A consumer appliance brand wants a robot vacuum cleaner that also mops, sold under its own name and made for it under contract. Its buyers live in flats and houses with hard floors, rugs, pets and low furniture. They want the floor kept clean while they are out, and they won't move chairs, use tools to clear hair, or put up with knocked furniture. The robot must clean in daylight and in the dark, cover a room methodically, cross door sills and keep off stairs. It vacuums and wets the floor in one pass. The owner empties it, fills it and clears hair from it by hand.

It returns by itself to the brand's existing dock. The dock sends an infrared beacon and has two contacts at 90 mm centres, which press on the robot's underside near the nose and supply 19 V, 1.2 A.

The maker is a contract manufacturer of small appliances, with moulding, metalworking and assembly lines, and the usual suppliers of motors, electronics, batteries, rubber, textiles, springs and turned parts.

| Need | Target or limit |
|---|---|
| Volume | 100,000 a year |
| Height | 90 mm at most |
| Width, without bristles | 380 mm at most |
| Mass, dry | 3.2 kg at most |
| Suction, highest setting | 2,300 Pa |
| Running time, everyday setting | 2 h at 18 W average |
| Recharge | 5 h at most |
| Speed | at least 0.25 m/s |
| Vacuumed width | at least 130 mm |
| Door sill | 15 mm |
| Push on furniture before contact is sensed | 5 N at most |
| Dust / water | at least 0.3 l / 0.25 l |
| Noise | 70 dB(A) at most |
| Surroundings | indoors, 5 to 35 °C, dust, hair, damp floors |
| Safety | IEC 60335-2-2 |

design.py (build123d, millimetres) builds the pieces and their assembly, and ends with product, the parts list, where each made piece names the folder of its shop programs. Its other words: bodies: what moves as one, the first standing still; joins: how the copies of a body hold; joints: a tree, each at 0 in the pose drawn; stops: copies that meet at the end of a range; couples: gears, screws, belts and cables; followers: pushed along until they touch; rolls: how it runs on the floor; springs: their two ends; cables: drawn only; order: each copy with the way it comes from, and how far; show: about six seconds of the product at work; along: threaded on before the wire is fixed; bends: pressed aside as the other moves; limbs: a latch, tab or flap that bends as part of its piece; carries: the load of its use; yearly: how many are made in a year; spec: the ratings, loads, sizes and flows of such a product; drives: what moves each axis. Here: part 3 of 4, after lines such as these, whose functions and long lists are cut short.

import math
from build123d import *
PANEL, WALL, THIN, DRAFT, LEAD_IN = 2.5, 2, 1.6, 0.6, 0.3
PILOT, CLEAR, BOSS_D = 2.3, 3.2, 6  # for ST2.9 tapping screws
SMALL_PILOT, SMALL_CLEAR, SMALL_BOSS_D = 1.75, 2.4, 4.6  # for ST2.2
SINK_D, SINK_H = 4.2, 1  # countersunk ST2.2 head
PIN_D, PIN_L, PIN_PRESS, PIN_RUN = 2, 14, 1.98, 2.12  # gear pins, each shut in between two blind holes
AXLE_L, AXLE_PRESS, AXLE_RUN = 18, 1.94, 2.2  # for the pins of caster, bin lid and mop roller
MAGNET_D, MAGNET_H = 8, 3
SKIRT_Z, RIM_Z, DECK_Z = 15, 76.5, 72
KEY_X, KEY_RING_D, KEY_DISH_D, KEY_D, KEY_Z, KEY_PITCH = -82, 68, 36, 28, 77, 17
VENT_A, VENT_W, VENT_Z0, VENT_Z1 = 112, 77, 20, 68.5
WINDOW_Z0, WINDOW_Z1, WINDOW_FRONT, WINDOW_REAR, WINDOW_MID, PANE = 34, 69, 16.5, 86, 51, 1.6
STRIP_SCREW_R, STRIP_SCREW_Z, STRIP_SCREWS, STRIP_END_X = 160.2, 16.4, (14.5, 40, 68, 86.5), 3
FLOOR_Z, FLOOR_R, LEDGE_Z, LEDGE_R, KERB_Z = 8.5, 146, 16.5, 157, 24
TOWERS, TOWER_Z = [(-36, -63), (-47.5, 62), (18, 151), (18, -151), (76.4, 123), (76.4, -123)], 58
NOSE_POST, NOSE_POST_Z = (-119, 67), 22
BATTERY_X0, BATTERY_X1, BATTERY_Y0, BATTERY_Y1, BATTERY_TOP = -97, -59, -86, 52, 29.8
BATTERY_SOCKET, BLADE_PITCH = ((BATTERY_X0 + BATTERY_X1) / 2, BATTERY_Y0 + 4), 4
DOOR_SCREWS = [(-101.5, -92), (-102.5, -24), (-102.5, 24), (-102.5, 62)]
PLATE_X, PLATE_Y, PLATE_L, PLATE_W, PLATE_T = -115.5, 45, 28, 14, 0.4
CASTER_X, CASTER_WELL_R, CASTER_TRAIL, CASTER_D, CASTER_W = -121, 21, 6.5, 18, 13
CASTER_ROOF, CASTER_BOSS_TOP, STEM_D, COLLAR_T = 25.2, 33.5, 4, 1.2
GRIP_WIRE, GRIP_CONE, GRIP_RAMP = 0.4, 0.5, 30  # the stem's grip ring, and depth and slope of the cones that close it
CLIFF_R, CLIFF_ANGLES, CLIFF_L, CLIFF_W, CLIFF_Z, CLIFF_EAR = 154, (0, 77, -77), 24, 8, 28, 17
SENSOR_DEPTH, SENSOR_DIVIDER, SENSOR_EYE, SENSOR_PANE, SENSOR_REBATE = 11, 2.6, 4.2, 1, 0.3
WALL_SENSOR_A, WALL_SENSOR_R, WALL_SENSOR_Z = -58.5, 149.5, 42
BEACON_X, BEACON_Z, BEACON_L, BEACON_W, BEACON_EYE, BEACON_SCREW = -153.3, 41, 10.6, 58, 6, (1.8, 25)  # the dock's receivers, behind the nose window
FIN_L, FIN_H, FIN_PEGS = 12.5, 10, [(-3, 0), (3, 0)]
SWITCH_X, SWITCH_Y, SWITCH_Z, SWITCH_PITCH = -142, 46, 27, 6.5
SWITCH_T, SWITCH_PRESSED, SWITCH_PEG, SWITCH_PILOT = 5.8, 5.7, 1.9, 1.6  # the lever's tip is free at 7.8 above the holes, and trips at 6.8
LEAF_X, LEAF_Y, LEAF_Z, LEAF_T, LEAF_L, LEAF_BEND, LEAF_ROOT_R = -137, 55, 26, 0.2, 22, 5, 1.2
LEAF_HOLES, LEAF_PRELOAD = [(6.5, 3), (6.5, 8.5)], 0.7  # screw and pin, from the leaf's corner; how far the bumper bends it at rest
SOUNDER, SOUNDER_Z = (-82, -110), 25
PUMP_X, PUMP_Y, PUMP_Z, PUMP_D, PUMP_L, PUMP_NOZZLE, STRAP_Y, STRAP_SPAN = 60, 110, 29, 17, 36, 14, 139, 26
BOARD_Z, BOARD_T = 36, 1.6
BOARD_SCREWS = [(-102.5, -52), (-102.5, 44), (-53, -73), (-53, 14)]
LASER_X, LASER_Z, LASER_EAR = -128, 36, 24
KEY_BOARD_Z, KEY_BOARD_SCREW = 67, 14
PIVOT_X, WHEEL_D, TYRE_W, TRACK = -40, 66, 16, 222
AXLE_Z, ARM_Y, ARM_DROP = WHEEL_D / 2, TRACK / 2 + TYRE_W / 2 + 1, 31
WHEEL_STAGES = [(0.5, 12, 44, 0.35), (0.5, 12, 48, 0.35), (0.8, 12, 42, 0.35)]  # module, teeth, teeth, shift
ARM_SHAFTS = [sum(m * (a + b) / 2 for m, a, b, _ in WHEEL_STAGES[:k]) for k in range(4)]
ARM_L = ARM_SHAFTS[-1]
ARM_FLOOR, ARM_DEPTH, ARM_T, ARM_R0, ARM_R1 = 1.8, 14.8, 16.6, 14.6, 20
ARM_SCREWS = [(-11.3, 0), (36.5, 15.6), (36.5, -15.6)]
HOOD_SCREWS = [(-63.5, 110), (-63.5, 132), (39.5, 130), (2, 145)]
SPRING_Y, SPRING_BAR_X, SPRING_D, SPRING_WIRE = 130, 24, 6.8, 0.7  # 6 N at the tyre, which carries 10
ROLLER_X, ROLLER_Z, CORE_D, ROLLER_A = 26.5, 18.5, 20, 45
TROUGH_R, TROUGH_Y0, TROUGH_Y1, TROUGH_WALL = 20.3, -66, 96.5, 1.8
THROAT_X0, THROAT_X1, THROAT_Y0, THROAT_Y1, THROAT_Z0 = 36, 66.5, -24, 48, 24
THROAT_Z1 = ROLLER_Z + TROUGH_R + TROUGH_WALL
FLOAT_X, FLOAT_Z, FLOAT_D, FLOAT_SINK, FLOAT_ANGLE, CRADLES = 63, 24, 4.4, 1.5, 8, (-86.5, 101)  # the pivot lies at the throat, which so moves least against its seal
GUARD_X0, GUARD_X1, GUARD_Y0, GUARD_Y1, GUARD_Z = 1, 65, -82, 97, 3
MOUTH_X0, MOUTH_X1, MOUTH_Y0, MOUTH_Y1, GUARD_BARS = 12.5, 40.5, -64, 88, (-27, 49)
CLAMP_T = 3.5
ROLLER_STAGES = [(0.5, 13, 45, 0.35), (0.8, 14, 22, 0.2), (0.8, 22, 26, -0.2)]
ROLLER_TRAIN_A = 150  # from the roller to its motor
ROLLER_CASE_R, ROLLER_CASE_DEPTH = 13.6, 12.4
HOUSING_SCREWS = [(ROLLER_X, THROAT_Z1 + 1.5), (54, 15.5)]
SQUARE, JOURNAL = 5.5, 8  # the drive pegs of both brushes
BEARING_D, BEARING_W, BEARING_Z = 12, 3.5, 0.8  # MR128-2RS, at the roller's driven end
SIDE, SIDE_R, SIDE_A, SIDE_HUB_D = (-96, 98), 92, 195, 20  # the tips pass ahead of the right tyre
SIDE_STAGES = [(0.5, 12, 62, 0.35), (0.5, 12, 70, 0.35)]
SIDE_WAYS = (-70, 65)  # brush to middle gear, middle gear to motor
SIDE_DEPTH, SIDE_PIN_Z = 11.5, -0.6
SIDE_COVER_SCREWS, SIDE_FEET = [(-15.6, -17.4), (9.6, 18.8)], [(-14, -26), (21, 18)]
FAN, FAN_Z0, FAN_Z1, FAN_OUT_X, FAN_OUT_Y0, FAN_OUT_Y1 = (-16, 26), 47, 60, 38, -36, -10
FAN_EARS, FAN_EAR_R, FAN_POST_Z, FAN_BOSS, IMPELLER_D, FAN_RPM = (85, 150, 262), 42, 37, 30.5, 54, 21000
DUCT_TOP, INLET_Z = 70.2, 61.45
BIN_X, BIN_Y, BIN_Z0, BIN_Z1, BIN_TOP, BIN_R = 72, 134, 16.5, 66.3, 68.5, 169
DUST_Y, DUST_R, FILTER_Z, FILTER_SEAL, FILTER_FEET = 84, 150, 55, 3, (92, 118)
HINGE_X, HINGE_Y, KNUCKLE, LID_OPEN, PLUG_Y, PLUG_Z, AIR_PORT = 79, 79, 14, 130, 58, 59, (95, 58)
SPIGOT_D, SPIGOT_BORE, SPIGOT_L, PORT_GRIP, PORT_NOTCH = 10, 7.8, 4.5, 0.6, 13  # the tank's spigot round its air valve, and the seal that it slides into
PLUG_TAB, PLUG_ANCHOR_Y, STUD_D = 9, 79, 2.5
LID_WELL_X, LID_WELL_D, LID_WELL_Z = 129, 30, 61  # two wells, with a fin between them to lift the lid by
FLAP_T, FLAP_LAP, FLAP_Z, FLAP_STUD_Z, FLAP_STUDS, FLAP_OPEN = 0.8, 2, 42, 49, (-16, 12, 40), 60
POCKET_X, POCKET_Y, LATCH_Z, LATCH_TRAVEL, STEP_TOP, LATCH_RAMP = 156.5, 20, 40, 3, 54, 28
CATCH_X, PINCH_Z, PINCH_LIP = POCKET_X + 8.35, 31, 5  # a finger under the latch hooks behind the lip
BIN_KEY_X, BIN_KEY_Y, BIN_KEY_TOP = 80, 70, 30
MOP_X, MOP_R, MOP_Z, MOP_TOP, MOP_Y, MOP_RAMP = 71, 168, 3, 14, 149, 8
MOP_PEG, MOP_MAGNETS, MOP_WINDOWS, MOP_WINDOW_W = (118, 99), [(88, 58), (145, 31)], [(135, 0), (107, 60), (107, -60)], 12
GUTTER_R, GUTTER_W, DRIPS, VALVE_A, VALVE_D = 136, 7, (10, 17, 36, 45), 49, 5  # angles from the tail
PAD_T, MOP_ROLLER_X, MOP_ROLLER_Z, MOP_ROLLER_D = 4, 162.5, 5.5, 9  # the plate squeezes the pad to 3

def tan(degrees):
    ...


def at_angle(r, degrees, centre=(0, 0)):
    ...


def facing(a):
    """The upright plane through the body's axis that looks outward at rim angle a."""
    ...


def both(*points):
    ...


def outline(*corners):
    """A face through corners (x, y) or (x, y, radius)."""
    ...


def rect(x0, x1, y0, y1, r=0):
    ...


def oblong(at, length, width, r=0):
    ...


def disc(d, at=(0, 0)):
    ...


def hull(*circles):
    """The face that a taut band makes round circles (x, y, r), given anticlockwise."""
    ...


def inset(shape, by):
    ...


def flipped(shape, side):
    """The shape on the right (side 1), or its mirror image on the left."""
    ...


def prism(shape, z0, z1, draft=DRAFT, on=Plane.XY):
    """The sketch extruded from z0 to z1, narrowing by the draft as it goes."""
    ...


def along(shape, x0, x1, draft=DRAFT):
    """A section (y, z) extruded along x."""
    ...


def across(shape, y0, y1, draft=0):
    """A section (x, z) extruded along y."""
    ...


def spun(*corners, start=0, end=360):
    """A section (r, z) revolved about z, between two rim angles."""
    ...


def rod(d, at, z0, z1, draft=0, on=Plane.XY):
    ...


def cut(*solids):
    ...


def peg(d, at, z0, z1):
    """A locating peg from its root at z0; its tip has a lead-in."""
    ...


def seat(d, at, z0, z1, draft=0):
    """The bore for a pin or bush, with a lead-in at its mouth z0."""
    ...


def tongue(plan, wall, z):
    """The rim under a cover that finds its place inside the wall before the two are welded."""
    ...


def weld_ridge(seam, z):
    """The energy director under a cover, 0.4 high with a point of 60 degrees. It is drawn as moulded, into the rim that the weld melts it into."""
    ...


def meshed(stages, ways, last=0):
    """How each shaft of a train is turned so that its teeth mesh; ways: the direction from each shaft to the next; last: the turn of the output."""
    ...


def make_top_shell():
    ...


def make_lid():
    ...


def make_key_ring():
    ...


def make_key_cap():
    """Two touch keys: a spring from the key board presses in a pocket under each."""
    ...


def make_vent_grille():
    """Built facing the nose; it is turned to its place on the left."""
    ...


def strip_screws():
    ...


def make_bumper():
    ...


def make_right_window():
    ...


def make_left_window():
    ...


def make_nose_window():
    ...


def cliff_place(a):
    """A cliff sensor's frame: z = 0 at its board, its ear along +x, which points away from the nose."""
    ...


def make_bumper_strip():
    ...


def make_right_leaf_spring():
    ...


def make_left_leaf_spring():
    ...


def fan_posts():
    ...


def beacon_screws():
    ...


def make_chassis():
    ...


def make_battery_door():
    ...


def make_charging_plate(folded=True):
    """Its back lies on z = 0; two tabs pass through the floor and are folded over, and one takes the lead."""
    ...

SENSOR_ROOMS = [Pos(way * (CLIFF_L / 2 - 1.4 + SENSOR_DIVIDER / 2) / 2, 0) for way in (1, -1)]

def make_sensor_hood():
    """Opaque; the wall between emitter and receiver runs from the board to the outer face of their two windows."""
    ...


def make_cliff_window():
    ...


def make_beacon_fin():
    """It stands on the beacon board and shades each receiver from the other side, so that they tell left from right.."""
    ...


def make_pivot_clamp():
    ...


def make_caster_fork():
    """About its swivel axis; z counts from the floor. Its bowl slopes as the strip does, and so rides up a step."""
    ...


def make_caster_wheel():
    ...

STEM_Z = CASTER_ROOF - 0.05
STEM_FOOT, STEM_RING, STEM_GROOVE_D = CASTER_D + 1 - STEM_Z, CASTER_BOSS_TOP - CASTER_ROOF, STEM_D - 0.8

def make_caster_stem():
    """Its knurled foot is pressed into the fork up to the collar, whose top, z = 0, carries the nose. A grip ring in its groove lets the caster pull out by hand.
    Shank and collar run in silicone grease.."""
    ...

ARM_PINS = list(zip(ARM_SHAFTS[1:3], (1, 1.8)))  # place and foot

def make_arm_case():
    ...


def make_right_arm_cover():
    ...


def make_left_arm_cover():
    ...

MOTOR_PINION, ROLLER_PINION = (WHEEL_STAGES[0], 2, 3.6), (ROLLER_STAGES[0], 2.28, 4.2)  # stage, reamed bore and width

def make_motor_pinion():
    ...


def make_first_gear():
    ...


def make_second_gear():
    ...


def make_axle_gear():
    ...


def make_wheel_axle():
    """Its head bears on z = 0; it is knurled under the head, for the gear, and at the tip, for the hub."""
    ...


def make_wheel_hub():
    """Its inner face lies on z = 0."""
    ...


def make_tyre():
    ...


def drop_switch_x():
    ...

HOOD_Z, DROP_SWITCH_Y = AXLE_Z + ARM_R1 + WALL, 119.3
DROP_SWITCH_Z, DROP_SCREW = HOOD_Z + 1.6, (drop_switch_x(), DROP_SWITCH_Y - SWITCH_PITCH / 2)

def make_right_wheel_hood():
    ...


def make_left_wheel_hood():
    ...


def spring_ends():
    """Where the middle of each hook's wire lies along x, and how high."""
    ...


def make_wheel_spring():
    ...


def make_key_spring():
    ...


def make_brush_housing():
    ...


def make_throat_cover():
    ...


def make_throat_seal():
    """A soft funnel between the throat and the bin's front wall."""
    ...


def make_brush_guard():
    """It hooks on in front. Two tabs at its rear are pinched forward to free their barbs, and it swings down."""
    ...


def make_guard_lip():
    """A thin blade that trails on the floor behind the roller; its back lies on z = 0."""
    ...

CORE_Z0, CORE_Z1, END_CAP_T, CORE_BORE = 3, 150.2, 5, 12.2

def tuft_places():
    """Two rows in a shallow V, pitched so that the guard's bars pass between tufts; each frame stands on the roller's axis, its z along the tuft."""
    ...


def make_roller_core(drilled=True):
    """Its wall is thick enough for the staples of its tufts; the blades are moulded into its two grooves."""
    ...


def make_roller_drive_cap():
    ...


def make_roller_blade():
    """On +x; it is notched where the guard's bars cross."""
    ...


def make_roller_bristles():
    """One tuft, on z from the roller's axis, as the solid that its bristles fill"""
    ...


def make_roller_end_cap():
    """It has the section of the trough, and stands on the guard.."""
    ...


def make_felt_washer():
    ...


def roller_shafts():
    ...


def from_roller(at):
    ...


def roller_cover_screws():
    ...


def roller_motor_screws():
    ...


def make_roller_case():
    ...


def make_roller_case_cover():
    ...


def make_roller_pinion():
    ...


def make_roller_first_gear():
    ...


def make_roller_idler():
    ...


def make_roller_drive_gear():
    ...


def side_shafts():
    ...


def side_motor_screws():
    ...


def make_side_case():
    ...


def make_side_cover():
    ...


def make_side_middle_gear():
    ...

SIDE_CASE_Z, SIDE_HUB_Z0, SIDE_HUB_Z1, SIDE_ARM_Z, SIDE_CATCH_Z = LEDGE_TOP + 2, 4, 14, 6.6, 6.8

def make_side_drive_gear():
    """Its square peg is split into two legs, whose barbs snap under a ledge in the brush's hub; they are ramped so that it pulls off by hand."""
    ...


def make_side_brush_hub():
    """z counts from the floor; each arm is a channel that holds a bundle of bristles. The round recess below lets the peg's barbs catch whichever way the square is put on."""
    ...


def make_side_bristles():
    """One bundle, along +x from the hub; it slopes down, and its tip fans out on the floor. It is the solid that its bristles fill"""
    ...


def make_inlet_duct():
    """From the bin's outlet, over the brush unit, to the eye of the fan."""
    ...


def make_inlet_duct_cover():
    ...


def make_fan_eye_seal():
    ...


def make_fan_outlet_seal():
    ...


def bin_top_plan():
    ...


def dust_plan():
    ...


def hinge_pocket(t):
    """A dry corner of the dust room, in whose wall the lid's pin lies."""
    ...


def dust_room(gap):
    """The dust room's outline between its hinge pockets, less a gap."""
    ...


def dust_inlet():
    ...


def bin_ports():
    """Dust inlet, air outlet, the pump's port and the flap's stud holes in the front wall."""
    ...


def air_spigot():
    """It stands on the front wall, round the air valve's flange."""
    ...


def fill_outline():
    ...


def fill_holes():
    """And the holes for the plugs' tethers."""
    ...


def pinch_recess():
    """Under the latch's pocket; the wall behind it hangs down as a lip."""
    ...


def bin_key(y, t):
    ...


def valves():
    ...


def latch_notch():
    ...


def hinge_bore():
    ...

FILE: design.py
def make_bin_tub():
    """Dust lies in the middle room; water fills both wings and the channel behind it."""
    floor, dust, pocket = BIN_Z0 + PANEL, dust_plan(), rect(POCKET_X, 200, -POCKET_Y, POCKET_Y)
    room = prism(inset(bin_top_plan(), PANEL), BIN_Z1, floor, 0.5)
    with BuildPart() as tub:
        add(prism(bin_top_plan(), BIN_Z1, BIN_Z0, 0.5))
        cut(room)
        partitions = [prism(inset(dust, -WALL), BIN_Z1, floor, -0.5) - prism(inset(dust, 0.01) + rect(60, 80, -DUST_Y + 0.01, DUST_Y - 0.01), BIN_Z1, floor, 0.5),
                      prism(inset(pocket, -THIN), BIN_Z1, floor, -0.5) - prism(pocket, BIN_Z1, floor, 0.5)]
        partitions += [prism(inset(pocket, -0.5), PINCH_Z + PANEL, floor, 0), *[bin_key(y, THIN) for y in (-BIN_KEY_Y, BIN_KEY_Y)]]
        add([wall & prism(inset(bin_top_plan(), 1), BIN_Z1, floor, 0.5) for wall in partitions])
        cut(pinch_recess(), *[bin_key(y, 0) for y in (-BIN_KEY_Y, BIN_KEY_Y)])
        add(air_spigot())
        # hinge pockets, filter ledges, spring peg, and the mop's sockets and magnets
        corner = (prism(hinge_pocket(0), BIN_Z1, floor, -0.5) - prism(hinge_pocket(THIN), BIN_Z1, floor, 0.5)) & prism(rect(BIN_X + 2, 99, 0, DUST_Y + 1), BIN_Z1, floor, 0)
        add([flipped(corner, side) for side in (1, -1)])
        add([prism(ledge, FILTER_Z - FILTER_SEAL, floor, -0.5) for ledge in [oblong(at, 1.2, 6) for at in both(*[(x, DUST_Y - 2.5) for x in FILTER_FEET])] + [oblong((DUST_R - 2.5, 0), 6, 1.2)]])
        add([rod(3.7, (POCKET_X + 4.5, 0), PINCH_Z + PANEL, STEP_TOP, DRAFT)] + [rod(9, at, floor, BIN_Z0 + 10, DRAFT) for at in both(MOP_PEG)] + [rod(MAGNET_D + 3.2, at, floor, floor + 2.2, DRAFT) for at in both(*MOP_MAGNETS)])
        cut(*bin_ports(), *fill_holes(), latch_notch(), hinge_bore(), *[seat(6.4, at, BIN_Z0, BIN_Z0 + 8) for at in both(MOP_PEG)], *[rod(VALVE_D, at, BIN_Z0, floor) for at in valves()])
        cut(*[rod(MAGNET_D + 0.15, at, BIN_Z0, BIN_Z0 + MAGNET_H) for at in both(*MOP_MAGNETS)])
    return tub.part


def make_dust_flap():
    """It lies on the inside of the bin's front wall, x = 0, and hangs by three studs."""
    inlet, r = dust_inlet().bounding_box(), STUD_D / 2 + 0.1
    stud = spun((0, 0), (r, 0), (r, PANEL), (r + 0.5, PANEL), (r - 0.5, PANEL + 1.4), (0, PANEL + 1.4)).rotate(Axis.Y, -90)
    with BuildPart() as flap:
        add(along(rect(inlet.min.X - FLAP_LAP, inlet.max.X + FLAP_LAP, inlet.min.Y - FLAP_LAP - FLAP_Z, FLAP_STUD_Z + 2.5 - FLAP_Z, 2), 0, FLAP_T, 0))
        add([stud.moved(Pos(0, y, FLAP_STUD_Z - FLAP_Z)) for y in FLAP_STUDS])
    return flap.part


def lid_plan():
    """The bin lid behind its hinge."""
    return (rect(HINGE_X, 200, -HINGE_Y, HINGE_Y) + rect(HINGE_X + 6, 200, -DUST_Y - 0.5, DUST_Y + 0.5)) & disc(2 * (DUST_R + 0.5))


def tank_seam():
    """One closed line on the walls all round the water."""
    dust, pocket = rect(60, 200, -DUST_Y - 1.4, DUST_Y + 1.4) & disc(2 * (DUST_R + 1.4)), rect(POCKET_X, 200, -POCKET_Y, POCKET_Y)
    return inset(bin_top_plan(), PANEL / 2) - dust - inset(pocket, -THIN / 2)


def make_tank_cover():
    r, lean = BIN_TOP - BIN_Z1, math.radians(LID_OPEN - 90)
    back = lambda z: (HINGE_X - r / math.cos(lean) - (z - BIN_Z1) * math.tan(lean), z)  # where the open lid lies
    relief = outline((HINGE_X + 1, BIN_Z1), (HINGE_X + 1, BIN_TOP), back(BIN_TOP), back(BIN_Z1 + 1), (back(BIN_Z1 + 1)[0], BIN_Z1))
    with BuildPart() as cover:
        add([prism(bin_top_plan(), BIN_Z1, BIN_TOP, 0), tongue(bin_top_plan(), PANEL, BIN_Z1) - prism(rect(0, 200, -DUST_Y - 3, DUST_Y + 3), 0, 99, 0)])
        cut(prism(inset(lid_plan(), -0.3), BIN_Z1, BIN_TOP, 0), across(relief, -HINGE_Y - 0.3, HINGE_Y + 0.3), hinge_bore())
        cut(prism(rect(HINGE_X + 5.35, HINGE_X + 7, -DUST_Y - 0.8, DUST_Y + 0.8), BIN_Z1, BIN_TOP, 0))  # the lid's corners swing through here
        cut(prism(rect(POCKET_X + 1.75, CATCH_X + 0.05, -8.3, 8.3), BIN_Z1, BIN_TOP, 0))  # guides the latch's hook
        add(weld_ridge(tank_seam(), BIN_Z1))
    return cover.part


def make_bin_lid():
    """Each hinge pin slides into its knuckle, and is shut in by the tub's wall."""
    barrel, well = disc(2 * (BIN_TOP - BIN_Z1), (HINGE_X, BIN_Z1)), disc(LID_WELL_D, (LID_WELL_X, 0))
    with BuildPart() as lid:
        add([prism(lid_plan(), BIN_Z1, BIN_TOP, 0), across(barrel & rect(0, 99, BIN_Z1, 99), -HINGE_Y, HINGE_Y)])
        add([flipped(across(barrel, HINGE_Y - KNUCKLE - 1, HINGE_Y), side) for side in (1, -1)])
        cut(*[flipped(across(disc(PIN_RUN, (HINGE_X, BIN_Z1)), HINGE_Y - KNUCKLE, HINGE_Y), side) for side in (1, -1)])
        add([prism(oblong((108, y), 24, 1.4), BIN_Z1, FILTER_Z + THIN) for y in (-68, 68)])  # hold the filter frame down
        add([prism(oblong((108, y), 36, 1.4), BIN_Z1, FILTER_Z + 3) for y in (-48.5, 48.5)])  # and the filter on its seat
        add(prism(inset(well, -THIN), BIN_Z1, LID_WELL_Z - THIN))
        cut(*[flipped(prism(well & rect(0, 200, 1, 99), BIN_TOP, LID_WELL_Z), side) for side in (1, -1)])
    return lid.part


def make_bin_lid_seal():
    """Under the lid."""
    r = BIN_TOP - BIN_Z1
    opening = rect(HINGE_X + 5.2, 200, 6.5 - HINGE_Y, HINGE_Y - 6.5) & disc(2 * DUST_R - 7)
    with BuildPart() as seal:
        add(prism(dust_room(-0.5) - opening, 0, 2, 0))
        cut(*[flipped(prism(rect(HINGE_X - r, HINGE_X + r, HINGE_Y - KNUCKLE - 1, 99), 0, 2, 0), side) for side in (1, -1)])  # round the knuckles
    return seal.part


def filter_plan():
    return oblong((108, 0), 44, 100, 1.5)


def make_filter_frame():
    with BuildPart() as frame:
        add([prism(dust_room(0.7), FILTER_Z, FILTER_Z + THIN, 0), prism(inset(filter_plan(), -THIN), FILTER_Z, FILTER_Z - 7.6), *[prism(oblong((136, y), THIN, 16), FILTER_Z, FILTER_Z + 9) for y in (-32, 32)]])  # plate, tray and grips
        feet = [oblong(at, 6, THIN) for at in both(*[(x, DUST_Y - 4) for x in FILTER_FEET])] + [oblong((DUST_R - 4, 0), THIN, 6)]  # stand on the tub's ledges
        add([prism(foot, FILTER_Z, FILTER_Z - FILTER_SEAL) for foot in feet])
        cut(prism(filter_plan(), FILTER_Z - 6, FILTER_Z + THIN, -DRAFT), *[prism(oblong((108, y), 40, 30, 1), FILTER_Z - 8, FILTER_Z, 0) for y in (-33, 0, 33)])
    return frame.part


def make_filter_seal():
    """Under the frame's edge."""
    with BuildPart() as seal:
        add(prism(dust_room(-0.58) - dust_room(2.1), 0, FILTER_SEAL, 0))
    return seal.part


def make_filter_mesh():
    with BuildPart() as mesh:
        add(prism(inset(filter_plan(), 0.2), 0, 0.5, 0))
    return mesh.part


def make_bin_latch():
    """A thumb pushes it down; its hook, of three fins on a wall, then passes under the shell's rim."""
    x, top, tip, rear = POCKET_X + 0.45, BIN_Z1, BIN_TOP + 2.9, CATCH_X - 0.1
    toe = (x + 1.45, BIN_TOP + 0.1)
    hook = outline((toe[0], top), (rear, top), (rear - 0.05, tip), (toe[0] + (tip - toe[1]) / tan(LATCH_RAMP), tip), (toe[0] + 0.03, toe[1]))
    with BuildPart() as latch:
        add(prism(rect(x, x + 8.1, -POCKET_Y + 0.45, POCKET_Y - 0.45, 0.6), LATCH_Z, top, 0.5))
        add(prism(rect(x + 7, BIN_R + 1, -POCKET_Y + 3, POCKET_Y - 3) & disc(2 * BIN_R - 0.6), LATCH_Z, STEP_TOP))  # thumb step
        cut(prism(rect(x + 1.2, x + 6.95, -POCKET_Y + 2, POCKET_Y - 2, 1), LATCH_Z, top - WALL, 0.5), prism(rect(x + 6, BIN_R - 3, -POCKET_Y + 4.8, POCKET_Y - 4.8), LATCH_Z, STEP_TOP - WALL))
        add([across(hook, -9, 9) & prism(plan, top, 80) for plan in (*[oblong((x, y), 30, THIN) for y in (-7.2, 0, 7.2)], rect(rear - THIN, 200, -8, 8))])
    return latch.part


def bin_wall(depth, reach=9):
    """What lies more than depth under the bin's round back, at the height of the plugs."""
    return rod(2 * (BIN_R - depth), (0, 0), PLUG_Z - reach, PLUG_Z + reach)


def under_plug_tab():
    y = fill_outline().bounding_box().min.X - 2.6
    return along(rect(0, y - 0.2, 0, 90), 140, 180, 0) & bin_wall(-1)


def make_fill_plug():
    """Built in the right hole; the left one is the same, upside down. Its tab stands clear of the wall, and its tether buttons into it."""
    flange, anchor = inset(fill_outline(), -2.6), (PLUG_ANCHOR_Y, PLUG_Z)
    edge = flange.bounding_box().min.X
    with BuildPart() as plug:
        add(along(flange + oblong((PLUG_ANCHOR_Y - 6, PLUG_Z), 12, 3.5) + disc(6.5, anchor), 130, 180, 0) & (bin_wall(-1.4) - bin_wall(0.06)))
        add(along(rect(edge - PLUG_TAB, edge + 3, PLUG_Z - 4.5, PLUG_Z + 4.5, 3), 140, 180, 0) & (bin_wall(-2.4) - bin_wall(-1)))
        add([along(inset(fill_outline(), -0.2), 140, 180, 0) & (bin_wall(-0.5) - bin_wall(4)), along(disc(STUD_D + 0.5, anchor), 130, 180, 0) & (bin_wall(-0.5) - bin_wall(4.5))])
        add(along(disc(STUD_D + 1.2, anchor), 130, 180, 0) & (bin_wall(PANEL + 0.2) - bin_wall(PANEL + 1.2)))
        cut(along(inset(fill_outline(), 1.3), 140, 180, 0) & bin_wall(0.3))
    return plug.part


def mop_notch(margin=0):
    x = MOP_ROLLER_X - 6.5 - margin
    return outline((x, -19, 4), (x + 20, -52), (x + 20, 52), (x, 19, 4))


def mop_axle_slots():
    """The roller's pin lies in a slot from below and, further out, in two from above."""
    z, r = MOP_ROLLER_Z, AXLE_PRESS / 2
    return across(hull((MOP_ROLLER_X, 0, r + 0.08), (MOP_ROLLER_X, z, r)), -6.4, 6.4), [flipped(across(hull((MOP_ROLLER_X, z, r), (MOP_ROLLER_X, MOP_TOP + 3, r + 0.15)), 6.4, 9), side) for side in (1, -1)]


def mop_tray(t):
    """The plate's outside, or with t its inside. Its front wall is a ramp up to the chassis floor."""
    floor = MOP_Z + t
    corner = [(MOP_R - t - 1.5, floor), (MOP_R - t - 0.2, floor + 1.3)] if t else [(MOP_R - 0.3, MOP_Z, 4)]
    bowl = spun((0, floor), *corner, (MOP_R - t, 9.5), (MOP_R - t + 0.9, 10.3), (MOP_R - t + 1, MOP_TOP), (0, MOP_TOP))
    slope = outline((MOP_X - 1, FLOOR_Z + 1 + 1.2 * t), (MOP_X + MOP_RAMP + 0.3 * t, floor), (200, floor), (200, 30), (MOP_X - 1, 30))
    return bowl & prism(rect(MOP_X + t, 200, -MOP_Y + t, MOP_Y - t, 10 - t) - mop_notch(t), MOP_TOP, 0) & across(slope, -200, 200)


def gutter(t):
    """The arc, on the right, along which one valve's water runs."""
    a0, a1, half = DRIPS[0], VALVE_A, GUTTER_W / 2 + t
    ends = [at_angle(GUTTER_R, a) for a in (a0, a1)]
    return ((disc(2 * (GUTTER_R + half)) - disc(2 * (GUTTER_R - half))) & outline((0, 0), at_angle(200, a0), at_angle(200, a1))) + disc(2 * half, ends[0]) + disc(2 * half, ends[1])

def make_mop_plate():
    """An open tray. Each gutter fills to the level rims of its four drip holes before any of them runs, so that all share the water."""
    floor, drips = MOP_Z + WALL, both(*[at_angle(GUTTER_R, a) for a in DRIPS])
    with BuildPart() as plate:
        add(mop_tray(0))
        cut(mop_tray(WALL))
        add([flipped(prism(rect(MOP_ROLLER_X - 7, MOP_ROLLER_X + 3.5, 4.4, 8.4, 1), MOP_TOP, MOP_Z), side) for side in (1, -1)])  # cheeks of the roller
        add([rod(8, at, floor, BIN_Z0, DRAFT) for at in both(MOP_PEG)] + [peg(6, at, BIN_Z0, BIN_Z0 + 7) for at in both(MOP_PEG)])
        add([rod(MAGNET_D + 3.4, at, floor, BIN_Z0, DRAFT) for at in both(*MOP_MAGNETS)])  # their magnets hold it up at four corners
        add([flipped(prism(gutter(1.2) - gutter(0), floor, floor + 2.8, 0), side) for side in (1, -1)] + [rod(4.5, at, floor, floor + 1) for at in drips])
        cut(*[rod(MAGNET_D + 0.15, at, BIN_Z0 - MAGNET_H, BIN_Z0) for at in both(*MOP_MAGNETS)], *[rod(MAGNET_D - 0.4, at, BIN_Z0 - MAGNET_H - WALL, MOP_Z, -DRAFT) for at in both(*MOP_MAGNETS)])
        cut(*[rod(3.6, at, BIN_Z0 + 5.4, MOP_Z, -DRAFT) for at in both(MOP_PEG)], *[rod(2.5, at, MOP_Z, floor + 1) for at in drips], mop_axle_slots()[0], *mop_axle_slots()[1])
        cut(*[prism(oblong(at, MOP_WINDOW_W, MOP_WINDOW_W, 1), MOP_Z, floor, 0) for at in MOP_WINDOWS])
    return plate.part


def make_mop_pad():
    with BuildPart() as pad:
        add(prism((disc(2 * (MOP_R - 4)) & rect(MOP_X + MOP_RAMP - 1, 200, -MOP_Y + 6, MOP_Y - 6, 8)) - mop_notch(1), 0, PAD_T, 0))
    return pad.part


def make_mop_roller():
    with BuildPart() as roller:
        add(spun((AXLE_RUN / 2, -4), (MOP_ROLLER_D / 2 - 0.2, -4, 1), (MOP_ROLLER_D / 2, 0), (MOP_ROLLER_D / 2 - 0.2, 4, 1), (AXLE_RUN / 2, 4)))
    return roller.part


# ---------------------------------------------------------------- boards, bare

def board(shape, holes, d, thickness=BOARD_T):
    with BuildPart() as bare:
        add(prism(shape, 0, thickness, 0))
        cut(*[rod(d, at, 0, thickness) for at in holes])
    return bare.part


MAIN_OUTLINE = [(-107, -79), (-45, -79), (-45, -53), (-36, -53), (-36, 32), (-59, 32), (-59, 53), (-107, 53)]
KEY_OUTLINE, SENSOR_OUTLINE, ENCODER_OUTLINE = (-19, 19, -19, 19), (-CLIFF_L / 2, CLIFF_EAR + 4, -CLIFF_W / 2, CLIFF_W / 2), (-11.5, 11.5, -14.5, 11.5)
ENCODER_TERMINAL, ENCODER_SOCKET, KEY_SOCKET, SENSOR_SOCKET, BEACON_SOCKET = 8.54, -10.4, 13.5, 9.6, -17
SOCKETS = {"battery": (-90, -73), "dock": (-103, -32), "left wheel": (-67, -74.5), "right wheel": (-63, 43), "left drop": (-48.8, -63), "right drop": (-62.5, 29.5), "roller": (-49.6, -51),
           "side brush": (-62.5, 21.5), "fan": (-40.6, -44), "pump": (-40.5, -31), "bin": (-40, -21), "sounder": (-103, 22.5), "laser": (-103, -0.5), "keys": (-62.5, -2), "wall": (-103, 33),
           "left cliff": (-103, -62.5), "front cliff": (-103, -12), "right cliff": (-62.5, 12), "left bump": (-103, -42), "right bump": (-103, 12), "beacon": (-103, -21.5)}


def make_main_board():
    return board(outline(*[(x, y, 1) for x, y in MAIN_OUTLINE]), BOARD_SCREWS, CLEAR)


def make_key_board():
    return board(rect(*KEY_OUTLINE, 1), both((0, KEY_BOARD_SCREW)), SMALL_CLEAR)


def make_sensor_board():
    return board(rect(*SENSOR_OUTLINE, 1), [(CLIFF_EAR, 0)], CLEAR)


def make_beacon_board():
    return board(oblong((0, 0), BEACON_L, BEACON_W, 3), both(BEACON_SCREW), CLEAR).cut(*[rod(2, at, 0, BOARD_T) for at in FIN_PEGS])


def make_encoder_board():
    return board(rect(*ENCODER_OUTLINE, 6), [(0, 0)], 6.6, 1).cut(*[rod(2.3, (way * ENCODER_TERMINAL, 0), 0, 1) for way in (1, -1)])


# ---------------------------------------------------------------- bought parts

def pan_screw(d, length, head, high, tapping=True):
    with BuildPart() as screw:
        add(spun((0, high), (head * 0.33, high), (head / 2, high * 0.55), (head / 2, 0), (d / 2, 0), (d / 2, (0.8 * d if tapping else 0.25) - length), (0.1 * d if tapping else d / 2 - 0.25, -length), (0, -length)))
        cut(*[prism(oblong((0, 0), head * 0.5, head * 0.13), high, high * 0.35, 0).rotate(Axis.Z, a) for a in (0, 90)])
    return screw.part


def make_countersunk_screw():
    """ISO 7050 ST2.2 x 6.5; the origin is the middle of its top face."""
    with BuildPart() as screw:
        add(spun((0, 0), (SINK_D / 2 - 0.05, 0), (SINK_D / 2 - 0.05, -0.25), (1.1, -0.2 - SINK_H), (1.1, -4.8), (0.2, -6.5), (0, -6.5)))
        cut(*[prism(oblong((0, 0), 2.1, 0.5), 0, -0.9, 0).rotate(Axis.Z, a) for a in (0, 90)])
    return screw.part


def dowel(d, length):
    with BuildPart() as pin:
        add(spun((0, 0), (d * 0.4, 0), (d / 2, d / 10), (d / 2, length - d / 10), (d * 0.4, length), (0, length)))
    return pin.part


def ring(bore, outside, length):
    with BuildPart() as bush:
        add(prism(disc(outside) - disc(bore), 0, length, 0))
        chamfer(bush.edges().filter_by(GeomType.CIRCLE), 0.25)
    return bush.part


def make_bearing_ring(inner):
    """Balls and seals are left out"""
    return ring(JOURNAL, 9.6, BEARING_W) if inner else ring(9.7, BEARING_D, BEARING_W)


def can_motor(d, length, boss, boss_h, shaft, screws, thread):
    """The can's front lies on z = 0, the shaft points to +z, its screws lie along y."""
    with BuildPart() as motor:
        add(spun((0, boss_h), (boss / 2, boss_h), (boss / 2, 0), (d / 2, 0, 0.9), (d / 2, 3 - length), (d / 2 - 0.5, 3 - length), (d / 2 - 0.5, -length), (3, -length), (3, -length - 1.5), (0, -length - 1.5)))
        add([prism(oblong((way * d * 0.35, 0), 0.4, 2), -length, -length - 3, 0) for way in (1, -1)])  # terminals
        cut(rod(shaft + 0.04, (0, 0), 5, -length - 2), *[rod(thread, at, 0, -3) for at in both((0, screws))])
    return motor.part


def shaft(d, front, back, knurl=0):
    with BuildPart() as rotor:
        add([rod(d, (0, 0), -back, front), *([rod(d + 0.04, (0, 0), front - knurl, front)] if knurl else [])])  # the knurl is plain, at its crests
    return rotor.part


WHEEL_MOTOR_L, ROLLER_MOTOR_L, SIDE_MOTOR_L = 30.8, 37.8, 19.5


def volute(t):
    spiral = [at_angle(29.5 + 6.5 * k / 10 - t, -20 + 29 * k) for k in range(11)]
    y0, y1 = FAN_OUT_Y0 + t, FAN_OUT_Y1 - t
    cutwater = (spiral[0][0], y1)
    return Face(Wire([Edge.make_spline([cutwater, *spiral[1:]]), *Wire.make_polygon([spiral[-1], (FAN_OUT_X + t, y0), (FAN_OUT_X + t, y1), cutwater], close=False).edges()]))


def make_fan_housing():
    """About the impeller's axis; z counts from the floor."""
    ear_z = FAN_POST_Z + 1.5
    with BuildPart() as fan:
        add([prism(volute(0), FAN_Z0, FAN_Z1, 0), rod(32, (0, 0), FAN_Z0, FAN_Z0 - 8.5)])
        for a in FAN_EARS:
            add([prism(hull((FAN_EAR_R - 7, 0, 2), (FAN_EAR_R, 0, 5.2)), ear_z, ear_z + 1.5, 0).rotate(Axis.Z, a), prism(rect(28, FAN_EAR_R - 5.5, -2, 2), ear_z, FAN_Z0 + 1, 0).rotate(Axis.Z, a)])
        cut(prism(volute(1.5), FAN_Z0 + 1.5, FAN_Z1 - 1.5, 0), rod(28, (0, 0), FAN_Z1 - 2, FAN_Z1), rod(3.05, (0, 0), FAN_Z0 - 7, FAN_Z0 + 2), *[rod(6, at_angle(FAN_EAR_R, a), ear_z - 1, ear_z + 3) for a in FAN_EARS])
        add([rod(5, at, FAN_Z1 - 5.5, INLET_Z) for at in both((0, FAN_BOSS))])
        cut(*[rod(SMALL_PILOT, at, INLET_Z, FAN_Z1 - 4.5) for at in both((0, FAN_BOSS))])
    return fan.part


def make_fan_impeller():
    z0, z1 = FAN_Z0 + 2.2, FAN_Z1 - 2.2
    with BuildPart() as impeller:
        add([rod(IMPELLER_D, (0, 0), z0, z0 + 1), rod(9, (0, 0), z0, z0 + 5, 20), rod(3, (0, 0), FAN_Z0 - 6.8, z0), prism(disc(IMPELLER_D) - disc(28), z1 - 1, z1, 0)])
        add([prism(outline((12, 0), (12.6, 0.8), (20.5, -5), (22.2, -14.8), (21.3, -15), (19.6, -5.5)), z0 + 1, z1 - 1, 0).rotate(Axis.Z, a) for a in range(0, 360, 40)])
    return impeller.part


def make_grip_ring():
    """An open wire ring, which closes into its groove while it passes the bore."""
    with BuildPart() as grip:
        Torus(STEM_D / 2 + 0.05, GRIP_WIRE / 2, major_angle=300)
    return grip.part


def make_grommet():
    with BuildPart() as grommet:
        add(spun((2, 0), (4.5, 0, 0.5), (4.5, 1.5), (3, 1.5), (3, 3), (4.5, 3), (4.5, 4.5, 0.5), (2, 4.5)))
    return grommet.part


def make_stepped_screw():
    """Its step seats on z = 0, so that its head squeezes the grommet by 0.4 and no more."""
    with BuildPart() as screw:
        add(spun((0, 6.5), (1.8, 6.5), (2.7, 4.9), (4, 4.9), (4, 4.1), (2, 4.1), (2, 0), (1.45, 0), (1.45, -5.7), (0.3, -8), (0, -8)))
        cut(*[prism(oblong((0, 0), 2.7, 0.7), 6.5, 4.9, 0).rotate(Axis.Z, a) for a in (0, 90)])
    return screw.part


def make_laser_base():
    with BuildPart() as base:
        add([prism(oblong((0, 0), 38.6, 38.6, 9), 0, 21, 0), prism(hull((0, -LASER_EAR, 3.6), (0, LASER_EAR, 3.6)), 0, WALL, 0)])
        cut(rod(8.1, (0, 0), 21, 10), *[rod(CLEAR, at, 0, 3) for at in both((0, LASER_EAR))])
    return base.part


def make_laser_head():
    with BuildPart() as head:
        add([spun((0, 21.4), (17.6, 21.4), (17.4, 33, 2), (0, 33)), rod(8, (0, 0), 10.05, 21.4)])
        cut(*[along(disc(6.4, (y, 27)), -20, -15, 0) for y in (-4.5, 4.5)])  # emitter and receiver
    return head.part


def make_battery():
    """Four 18650 cells, two and two, in a sleeve; one end holds their protection board and a receptacle."""
    y = BATTERY_SOCKET[1] - (BATTERY_Y0 + BATTERY_Y1) / 2
    with BuildPart() as pack:
        add(across(oblong((0, 9.5), 37, 19, 9), -67.5, 67.5))
        cut(prism(rect(-15, 15, -70, y + 3.8), 18.1, 20, 0), *[prism(oblong((k * BLADE_PITCH, y), 0.56, 3.4), 12.5, 20, 0) for k in (-1, 0, 1)])
    return pack.part


def make_battery_socket():
    """It snaps into the roof of the bay, z = 0; the pack slides onto its blades."""
    half = [(9, -1), (9, 0), (7, 0), (7, WALL + 0.02), (7.6, WALL + 0.02), (6.6, 5)]
    with BuildPart() as socket:
        add([across(outline(*half, *[(-x, z) for x, z in half[::-1]]), -3, 3), *[prism(oblong((k * BLADE_PITCH, 0), 0.5, 2.6), -1, -6, 0) for k in (-1, 0, 1)]])
        cut(*[prism(oblong((way * 5.8, 0), 0.8, 7), 0, 6, 0) for way in (1, -1)])
    return socket.part


def make_pump():
    """Its head lies at z = 0, with the nozzle toward +y."""
    with BuildPart() as pump:
        add([rod(PUMP_D, (0, 0), 0, PUMP_L), across(disc(2.4, (0, PUMP_NOZZLE)), 0, PUMP_D / 2 + 4)])
        add([prism(oblong((way * 5, 0), 0.4, 1.6), PUMP_L, PUMP_L + 2, 0) for way in (1, -1)])
    return pump.part


def make_sounder():
    with BuildPart() as speaker:
        add(spun((0, -5), (6.75, -5), (6.75, -2.6), (11, -2.6), (12.5, -1.2), (14, -1.2), (14, 0), (12, 0), (4, -1.2), (0, -0.6)))
    return speaker.part


def make_switch_case():
    """Subminiature microswitch 13 x 6 on its side; the origin lies between its holes, the lever at +y."""
    with BuildPart() as case:
        add([prism(rect(-6.4, 6.4, -1.5, 5, 0.4), 0, SWITCH_T, 0), *[prism(oblong((x, -3.2), 0.5, 3.5), 2.3, 3.5, 0) for x in (-5.08, 0, 5.08)]])
        cut(*[rod(2.1, (way * SWITCH_PITCH / 2, 0), 0, SWITCH_T) for way in (1, -1)], rod(1.3, (-5.4, 5.3), 1.2, 4.6))
    return case.part


def make_switch_lever():
    with BuildPart() as lever:
        add([rod(1.2, (-5.4, 5.3), 1.3, 4.5), prism(rect(0, 10.8, -0.15, 0.15), 1.3, 4.5, 0).moved(Location((-5.4, 5.3, 0), (0, 0, 12.5)))])
    return lever.part


def make_filter():
    """A pleated pack in a foam rim 1.5 thick, which the frame squeezes by a third."""
    with BuildPart() as pack:
        add(prism(inset(filter_plan(), -0.5), 0, 8.5, 0))
        cut(*[along(outline((y - 1.6, 8.6), (y, 1), (y + 1.6, 8.6)), 88, 128, 0) for y in range(-44, 45, 4)])
    return pack.part


def make_valve():
    """It buttons into a wall between z = 0 and PANEL, and passes toward -z; its beak is drawn open"""
    r = VALVE_D / 2 + 0.2
    with BuildPart() as valve:
        add(spun((0.8, -2.6), (1.4, -2.6), (r + 0.4, 0), (r, 0), (r, PANEL), (3.8, PANEL), (3.8, PANEL + 1), (1.5, PANEL + 1), (1.5, 0)))
    return valve.part


def make_drip_valve():
    """The same with its flange on the beak's side, so that it buttons in from below and comes out for descaling"""
    r = VALVE_D / 2 + 0.2
    with BuildPart() as valve:
        add(spun((0.8, -3.6), (1.4, -3.6), (r, -1), (3.8, -1), (3.8, 0), (r, 0), (r, PANEL), (r + 0.4, PANEL), (r - 0.5, PANEL + 1.2), (1.5, PANEL + 1.2), (1.5, -1)))
    return valve.part


def make_port_seal():
    """A soft cup in a notch of the bay's wall. The hose is pushed into its back."""
    neck, flange, lip, room = PORT_NOTCH / 2 + 0.1, PORT_NOTCH / 2 + 1.1, SPIGOT_D / 2 - PORT_GRIP, SPIGOT_D / 2 + 0.5
    front, back = 1.65, 3.25  # its groove grips the wall's faces
    with BuildPart() as seal:
        add(spun((1.5, -4), (3.2, -4), (3.3, -1), (neck, -1), (flange, front), (neck, front), (neck, back), (flange, back), (flange - 0.2, 4.2), (room + 0.5, 5), (room - 0.1, 5),
                 (lip, 4.4), (lip, 4.1), (room, 3.9), (room, 0.5), (1, 0.5), (1, -0.2), (1.5, -0.2)))
        add(prism(rect(-neck + 0.1, neck - 0.1, 0, DECK_Z - AIR_PORT[1]) - disc(PORT_NOTCH - 1), front, back, 0))  # its tab fills the notch, and the deck holds it down
    return seal.part


def make_reed_switch():
    with BuildPart() as reed:
        add(prism(oblong((0, 0), 3, 14, 0.5), 0, 3, 0))
    return reed.part


# ---------------------------------------------------------------- places

SIDES = (-1, 1)  # left, right: copies 1 and 2
DOWN, TURNED = Rot(180, 0, 0), lambda a: Rot(0, 0, a)
HOUSING_END = Plane((ROLLER_X, TROUGH_Y0, ROLLER_Z), x_dir=(1, 0, 0), z_dir=(0, -1, 0)).location
SIDE_CASE = Pos(*SIDE, SIDE_CASE_Z)
FLAP = Pos(BIN_X + PANEL + (BIN_Z1 - FLAP_Z) * tan(0.5), 0, FLAP_Z) * Rot(0, -0.5, 0)
WHEEL_TURNS, ROLLER_TURNS, SIDE_TURNS = meshed(WHEEL_STAGES, [0] * 3), meshed(ROLLER_STAGES, [ROLLER_TRAIN_A + 180] * 3, -ROLLER_A), meshed(SIDE_STAGES, [a + 180 for a in SIDE_WAYS[::-1]], SIDE_A)


def arm(side):
    return Plane((PIVOT_X, side * ARM_Y, AXLE_Z), x_dir=(1, 0, 0), z_dir=(0, side, 0)).location


def on_arms(x, z, turn=0, y=0):
    return [arm(side) * Pos(x, y, z) * TURNED(turn) for side in SIDES]


def rearward(x, y, z):
    """A frame whose z points to the tail, with its x to the right."""
    return Plane((x, y, z), x_dir=(0, 1, 0), z_dir=(1, 0, 0)).location


def rightward(x, y, z):
    return Plane((x, y, z), x_dir=(1, 0, 0), z_dir=(0, 1, 0)).location


def switch_place(x, y, z, tip):
    """A switch whose lever faces the nose, with its tip toward tip * y."""
    return Plane((x, y, z + (SWITCH_T if tip < 0 else 0)), x_dir=(0, tip, 0), z_dir=(0, 0, tip)).location


ROLLER = rightward(ROLLER_X, TROUGH_Y0, ROLLER_Z) * TURNED(ROLLER_A)
SENSORS = [*map(cliff_place, CLIFF_ANGLES), facing(WALL_SENSOR_A).location * Pos(0, WALL_SENSOR_Z, WALL_SENSOR_R + 0.06 + BOARD_T) * DOWN]  # three look down for a cliff, one along the wall
BUMP_SWITCHES = [switch_place(SWITCH_X, side * SWITCH_Y, SWITCH_Z, -side) for side in SIDES]
DROP_SWITCHES = [switch_place(drop_switch_x(), side * DROP_SWITCH_Y, DROP_SWITCH_Z, side) for side in SIDES]
ROLLER_MOTOR = HOUSING_END * Pos(*roller_shafts()[0]) * TURNED(ROLLER_TRAIN_A)
SIDE_MOTOR = SIDE_CASE * Pos(*side_shafts()[0], SIDE_DEPTH + ARM_FLOOR) * TURNED(SIDE_WAYS[1]) * DOWN
CLAMP_Z, STRAP_SCREWS = FLOAT_Z + FLOAT_D / 2 + 0.2, [(PUMP_X + way * STRAP_SPAN / 2, STRAP_Y) for way in (1, -1)]

if __name__ == "__main__":
    long_screw, short_screw, sunk_screw = pan_screw(2.9, 9.5, 5.5, 2.4), pan_screw(2.2, 6.5, 4.2, 1.8), make_countersunk_screw()
    m2_screw, m25_screw = pan_screw(2, 4, 4, 1.6, False), pan_screw(2.5, 4, 5, 2.1, False)
    copies = lambda piece, places: [place * piece for place in places]
    gear_pin, hinge_pin, magnet = dowel(PIN_D, PIN_L), dowel(PIN_D, AXLE_L), shaft(MAGNET_D, MAGNET_H, 0)
    pinion, sensor_board, switch_case, switch_lever = make_motor_pinion(), make_sensor_board(), make_switch_case(), make_switch_lever()
    assembly = Compound(children=[
        Location() * make_chassis(),  # Chassis-1
        Location() * make_top_shell(),  # Top shell-1
        Location() * make_lid(),  # Lid-1
        Pos(KEY_X, 0) * make_key_ring(),  # Key ring-1
        Pos(KEY_X, 0) * make_key_cap(),  # Key cap-1
        Pos(KEY_X, 0, KEY_BOARD_Z + BOARD_T) * DOWN * make_key_board(),  # Key board-1
        *copies(make_key_spring(), [Pos(KEY_X + way * KEY_PITCH / 2, 0, KEY_BOARD_Z + BOARD_T) for way in SIDES]),  # Key spring
        *copies(short_screw, [Pos(*at, KEY_BOARD_Z) * DOWN for at in both((KEY_X, KEY_BOARD_SCREW))]),  # Key board screw
        TURNED(VENT_A) * make_vent_grille(),  # Vent grille-1
        *copies(long_screw, [Pos(*at, TOWER_Z - WALL) * DOWN for at in TOWERS]),  # Shell screw
        *copies(long_screw, [Pos(*at, NOSE_POST_Z + WALL) for at in both(NOSE_POST)]),  # Nose screw
        Location() * make_bumper(),  # Bumper-1
        TURNED(WINDOW_MID) * make_left_window(),  # Left window-1
        TURNED(-WINDOW_MID) * make_right_window(),  # Right window-1
        Location() * make_nose_window(),  # Nose window-1
        Location() * make_bumper_strip(),  # Bumper strip-1
        *copies(sunk_screw, [Pos(*at, STRIP_SCREW_Z) * DOWN for at in strip_screws()]),  # Strip screw
        Pos(LEAF_X, -LEAF_Y, LEAF_Z) * make_left_leaf_spring(),  # Left leaf spring-1
        Pos(LEAF_X, LEAF_Y, LEAF_Z) * make_right_leaf_spring(),  # Right leaf spring-1
        *copies(short_screw, [Pos(*at, LEAF_Z + LEAF_T) for at in both((LEAF_X + LEAF_HOLES[0][0], LEAF_Y + LEAF_HOLES[0][1]))]),  # Leaf screw
        *copies(switch_case, BUMP_SWITCHES),  # Bump switch
        *copies(switch_lever, BUMP_SWITCHES),  # Bump switch lever
        *copies(make_sensor_hood(), SENSORS),  # Sensor hood
        *copies(make_cliff_window(), [place * at * Pos(0, 0, -SENSOR_DEPTH) for place in SENSORS[:3] for at in SENSOR_ROOMS]),  # Cliff sensor window
        *copies(sensor_board, [place * Pos(0, 0, BOARD_T) * DOWN for place in SENSORS]),  # Sensor board
        *copies(long_screw, [cliff_place(a) * Pos(CLIFF_EAR, 0, BOARD_T) for a in CLIFF_ANGLES]),  # Sensor screw
        Pos(BEACON_X, 0, BEACON_Z) * make_beacon_board(),  # Beacon board-1
        Pos(BEACON_X, 0, BEACON_Z + BOARD_T) * make_beacon_fin(),  # Beacon fin-1
        *copies(long_screw, [Pos(*at, BEACON_Z + BOARD_T) for at in beacon_screws()]),  # Beacon screw
        *copies(make_charging_plate(), [Pos(PLATE_X, side * PLATE_Y, FLOOR_Z) * TURNED(90) for side in SIDES]),  # Charging plate
        Pos((BATTERY_X0 + BATTERY_X1) / 2, (BATTERY_Y0 + BATTERY_Y1) / 2, FLOOR_Z + WALL) * make_battery(),  # Battery-1
        Pos(*BATTERY_SOCKET, BATTERY_TOP) * make_battery_socket(),  # Battery socket-1
        Location() * make_battery_door(),  # Battery door-1
        *copies(sunk_screw, [Pos(*at, FLOOR_Z) * DOWN for at in DOOR_SCREWS]),  # Door screw
        Pos(0, 0, BOARD_Z) * make_main_board(),  # Main board-1
        *copies(long_screw, [Pos(*at, BOARD_Z + BOARD_T) for at in BOARD_SCREWS]),  # Board screw
        Pos(LASER_X, 0, LASER_Z) * make_laser_base(),  # Laser scanner base-1
        Pos(LASER_X, 0, LASER_Z) * make_laser_head(),  # Laser scanner head-1
        *copies(long_screw, [Pos(*at, LASER_Z + WALL) for at in both((LASER_X, LASER_EAR))]),  # Laser screw
        Pos(*SOUNDER, SOUNDER_Z - 0.8) * make_sounder(),  # Sounder-1
        Pos(CASTER_X, 0) * make_caster_fork(),  # Caster fork-1
        Pos(CASTER_X, 0, STEM_Z) * make_caster_stem(),  # Caster stem-1
        Pos(CASTER_X, 0, STEM_Z + STEM_RING) * make_grip_ring(),  # Caster grip ring-1
        rightward(CASTER_X + CASTER_TRAIL, 0, CASTER_D / 2) * make_caster_wheel(),  # Caster wheel-1
        rightward(CASTER_X + CASTER_TRAIL, -AXLE_L / 2, CASTER_D / 2) * hinge_pin,  # Caster axle-1
        Location() * make_left_wheel_hood(),  # Left wheel hood-1
        Location() * make_right_wheel_hood(),  # Right wheel hood-1
        *copies(long_screw, [Pos(x, side * y, AXLE_Z + WALL) for side in SIDES for x, y in HOOD_SCREWS]),  # Hood screw
        *copies(switch_case, DROP_SWITCHES),  # Drop switch
        *copies(switch_lever, DROP_SWITCHES),  # Drop switch lever
        *copies(pan_screw(2, 10, 3.8, 1.66), [Pos(x, side * y, z + SWITCH_T) for x, y, z in ((SWITCH_X, SWITCH_Y - SWITCH_PITCH / 2, SWITCH_Z), (*DROP_SCREW, DROP_SWITCH_Z)) for side in SIDES]),  # Switch screw
        *copies(make_wheel_spring(), [rearward(spring_ends()[0], side * SPRING_Y, spring_ends()[2]) * TURNED(90) for side in SIDES]),  # Wheel spring
        *copies(make_arm_case(), on_arms(0, 0)),  # Arm case
        arm(-1) * make_left_arm_cover(),  # Left arm cover-1
        arm(1) * make_right_arm_cover(),  # Right arm cover-1
        *copies(sunk_screw, [arm(side) * Pos(*at, ARM_T) for side in SIDES for at in ARM_SCREWS]),  # Arm screw
        *copies(can_motor(24.4, WHEEL_MOTOR_L, 6.4, 1.5, 2, 8.5, 2), on_arms(0, 0)),  # Wheel motor
        *copies(shaft(2, 5.6, WHEEL_MOTOR_L + 7, MOTOR_PINION[2]), on_arms(0, 0)),  # Wheel motor shaft
        *copies(m2_screw, [arm(side) * Pos(*at, ARM_FLOOR) for side in SIDES for at in both((0, 8.5))]),  # Wheel motor screw
        *copies(make_encoder_board(), [place * TURNED(90 + 90 * side) * DOWN for side, place in zip(SIDES, on_arms(0, -WHEEL_MOTOR_L))]),  # Encoder board
        *copies(ring(1.96, 13, 3), on_arms(0, -WHEEL_MOTOR_L - 7)),  # Encoder magnet
        *copies(pinion, [*on_arms(0, 2, WHEEL_TURNS[0]), SIDE_CASE * Pos(*side_shafts()[0], 11.3) * TURNED(SIDE_TURNS[0]) * DOWN]),  # Motor pinion
        *copies(make_first_gear(), on_arms(ARM_SHAFTS[1], 2.3, WHEEL_TURNS[1])),  # First gear
        *copies(make_second_gear(), on_arms(ARM_SHAFTS[2], 5.7, WHEEL_TURNS[2])),  # Second gear
        *copies(make_axle_gear(), on_arms(ARM_L, 9.1)),  # Axle gear
        *copies(gear_pin, [arm(side) * Pos(x, 0, foot) for side in SIDES for x, foot in ARM_PINS]),  # Arm pin
        *copies(ring(5, 8, 4), [arm(side) * Pos(ARM_L, 0, z) for side in SIDES for z in (-7, 4.9)]),  # Axle bush
        *copies(make_wheel_axle(), on_arms(ARM_L, 13.2)),  # Wheel axle
        *copies(make_wheel_hub(), on_arms(ARM_L, -TYRE_W - 1)),  # Wheel hub
        *copies(make_tyre(), on_arms(ARM_L, -TYRE_W - 1)),  # Tyre
        Location() * make_brush_housing(),  # Brush housing-1
        Location() * make_throat_cover(),  # Throat cover-1
        rearward(THROAT_X1, (THROAT_Y0 + THROAT_Y1) / 2, (THROAT_Z0 + THROAT_Z1) / 2) * make_throat_seal(),  # Throat seal-1
        Location() * make_brush_guard(),  # Brush guard-1
        Pos(MOUTH_X1 + 1, MOUTH_Y0, GUARD_Z) * make_guard_lip(),  # Guard lip-1
        *copies(make_pivot_clamp(), [Pos(FLOAT_X - 8, y, CLAMP_Z) for y in CRADLES]),  # Pivot clamp
        *copies(long_screw, [Pos(FLOAT_X - 8, y, CLAMP_Z + CLAMP_T) for y in CRADLES]),  # Clamp screw
        HOUSING_END * make_roller_case(),  # Roller gear case-1
        HOUSING_END * make_roller_case_cover(),  # Roller gear cover-1
        *copies(short_screw, [HOUSING_END * Pos(*from_roller(at), ARM_FLOOR) for at in HOUSING_SCREWS]),  # Housing screw
        *copies(sunk_screw, [HOUSING_END * Pos(*at, ROLLER_CASE_DEPTH + THIN) for at in roller_cover_screws()]),  # Roller cover screw
        ROLLER_MOTOR * can_motor(27.7, ROLLER_MOTOR_L, 10, 2, 2.3, 8, 2.5),  # Roller motor-1
        ROLLER_MOTOR * shaft(2.3, 12, ROLLER_MOTOR_L),  # Roller motor shaft-1
        *copies(m25_screw, [HOUSING_END * Pos(*at, ARM_FLOOR) for at in roller_motor_screws()]),  # Roller motor screw
        HOUSING_END * Pos(*roller_shafts()[0], 7.8) * TURNED(ROLLER_TURNS[0]) * make_roller_pinion(),  # Roller pinion-1
        HOUSING_END * Pos(*roller_shafts()[1], 2.3) * TURNED(ROLLER_TURNS[1]) * make_roller_first_gear(),  # Roller first gear-1
        HOUSING_END * Pos(*roller_shafts()[2], 2.3) * TURNED(ROLLER_TURNS[2]) * make_roller_idler(),  # Roller idler-1
        HOUSING_END * Pos(0, 0, 2.3) * TURNED(ROLLER_TURNS[3]) * make_roller_drive_gear(),  # Roller drive gear-1
        HOUSING_END * Pos(0, 0, BEARING_Z) * make_bearing_ring(False),  # Roller bearing outer ring-1
        HOUSING_END * Pos(0, 0, BEARING_Z) * make_bearing_ring(True),  # Roller bearing inner ring-1
        *copies(gear_pin, [HOUSING_END * Pos(*at, 1) for at in roller_shafts()[1:3]] + [SIDE_CASE * Pos(*side_shafts()[1], SIDE_PIN_Z)]),  # Gear pin
        HOUSING_END * Pos(0, 0, ROLLER_CASE_DEPTH - 4.8) * ring(4, 8, 4),  # Drive gear bush-1
        ROLLER * make_roller_core(),  # Roller core-1
        ROLLER * make_roller_drive_cap(),  # Roller drive cap-1
        *copies(make_roller_blade(), [ROLLER * TURNED(a) for a in (0, 180)]),  # Roller blade
        *copies(make_roller_bristles(), [ROLLER * place for place in tuft_places()]),  # Roller bristles
        ROLLER * Pos(0, 0, CORE_Z1 - 9.4) * dowel(3, 14),  # Roller pin-1
        ROLLER * Pos(0, 0, CORE_Z1) * make_felt_washer(),  # Felt washer-1
        HOUSING_END * Pos(0, 0, -CORE_Z1 - 1.3 - END_CAP_T) * make_roller_end_cap(),  # Roller end cap-1
        HOUSING_END * Pos(0, 0, -CORE_Z1 - 5.3) * ring(3.04, 6, 4),  # End cap bush-1
        SIDE_CASE * make_side_case(),  # Side gear case-1
        SIDE_CASE * make_side_cover(),  # Side gear cover-1
        *copies(short_screw, [SIDE_CASE * Pos(*at, SIDE_DEPTH + ARM_FLOOR) for at in SIDE_COVER_SCREWS]),  # Side cover screw
        *copies(long_screw, [SIDE_CASE * Pos(*at, WALL) for at in SIDE_FEET]),  # Side case screw
        SIDE_MOTOR * can_motor(32, SIDE_MOTOR_L, 6.4, 1.5, 2, 8, 2),  # Side motor-1
        SIDE_MOTOR * shaft(2, 5.6, SIDE_MOTOR_L, MOTOR_PINION[2]),  # Side motor shaft-1
        *copies(m2_screw, [SIDE_CASE * Pos(*at, SIDE_DEPTH) * DOWN for at in side_motor_screws()]),  # Side motor screw
        SIDE_CASE * Pos(*side_shafts()[1], 2.3) * TURNED(SIDE_TURNS[1]) * make_side_middle_gear(),  # Side middle gear-1
        SIDE_CASE * Pos(0, 0, 2.3) * TURNED(SIDE_A) * make_side_drive_gear(),  # Side drive gear-1
        Pos(*SIDE) * TURNED(SIDE_A) * make_side_brush_hub(),  # Side brush hub-1
        *copies(make_side_bristles(), [Pos(*SIDE) * TURNED(SIDE_A + a) for a in (0, 120, 240)]),  # Side bristles
        Pos(*FAN) * make_fan_housing(),  # Fan housing-1
        Pos(*FAN) * make_fan_impeller(),  # Fan impeller-1
        *copies(make_grommet(), [Pos(*at, FAN_POST_Z) for at in fan_posts()]),  # Fan grommet
        *copies(make_stepped_screw(), [Pos(*at, FAN_POST_Z) for at in fan_posts()]),  # Fan screw
        Pos(*FAN, FAN_Z1) * make_fan_eye_seal(),  # Fan eye seal-1

        rearward(FAN[0] + FAN_OUT_X, FAN[1] + (FAN_OUT_Y0 + FAN_OUT_Y1) / 2, (FAN_Z0 + FAN_Z1) / 2) * make_fan_outlet_seal(),  # Fan outlet seal-1
        Location() * make_inlet_duct(),  # Inlet duct-1
        Location() * make_inlet_duct_cover(),  # Inlet duct cover-1
        *copies(short_screw, [Pos(FAN[0], FAN[1] + way * FAN_BOSS, INLET_Z + THIN) for way in SIDES]),  # Inlet duct screw
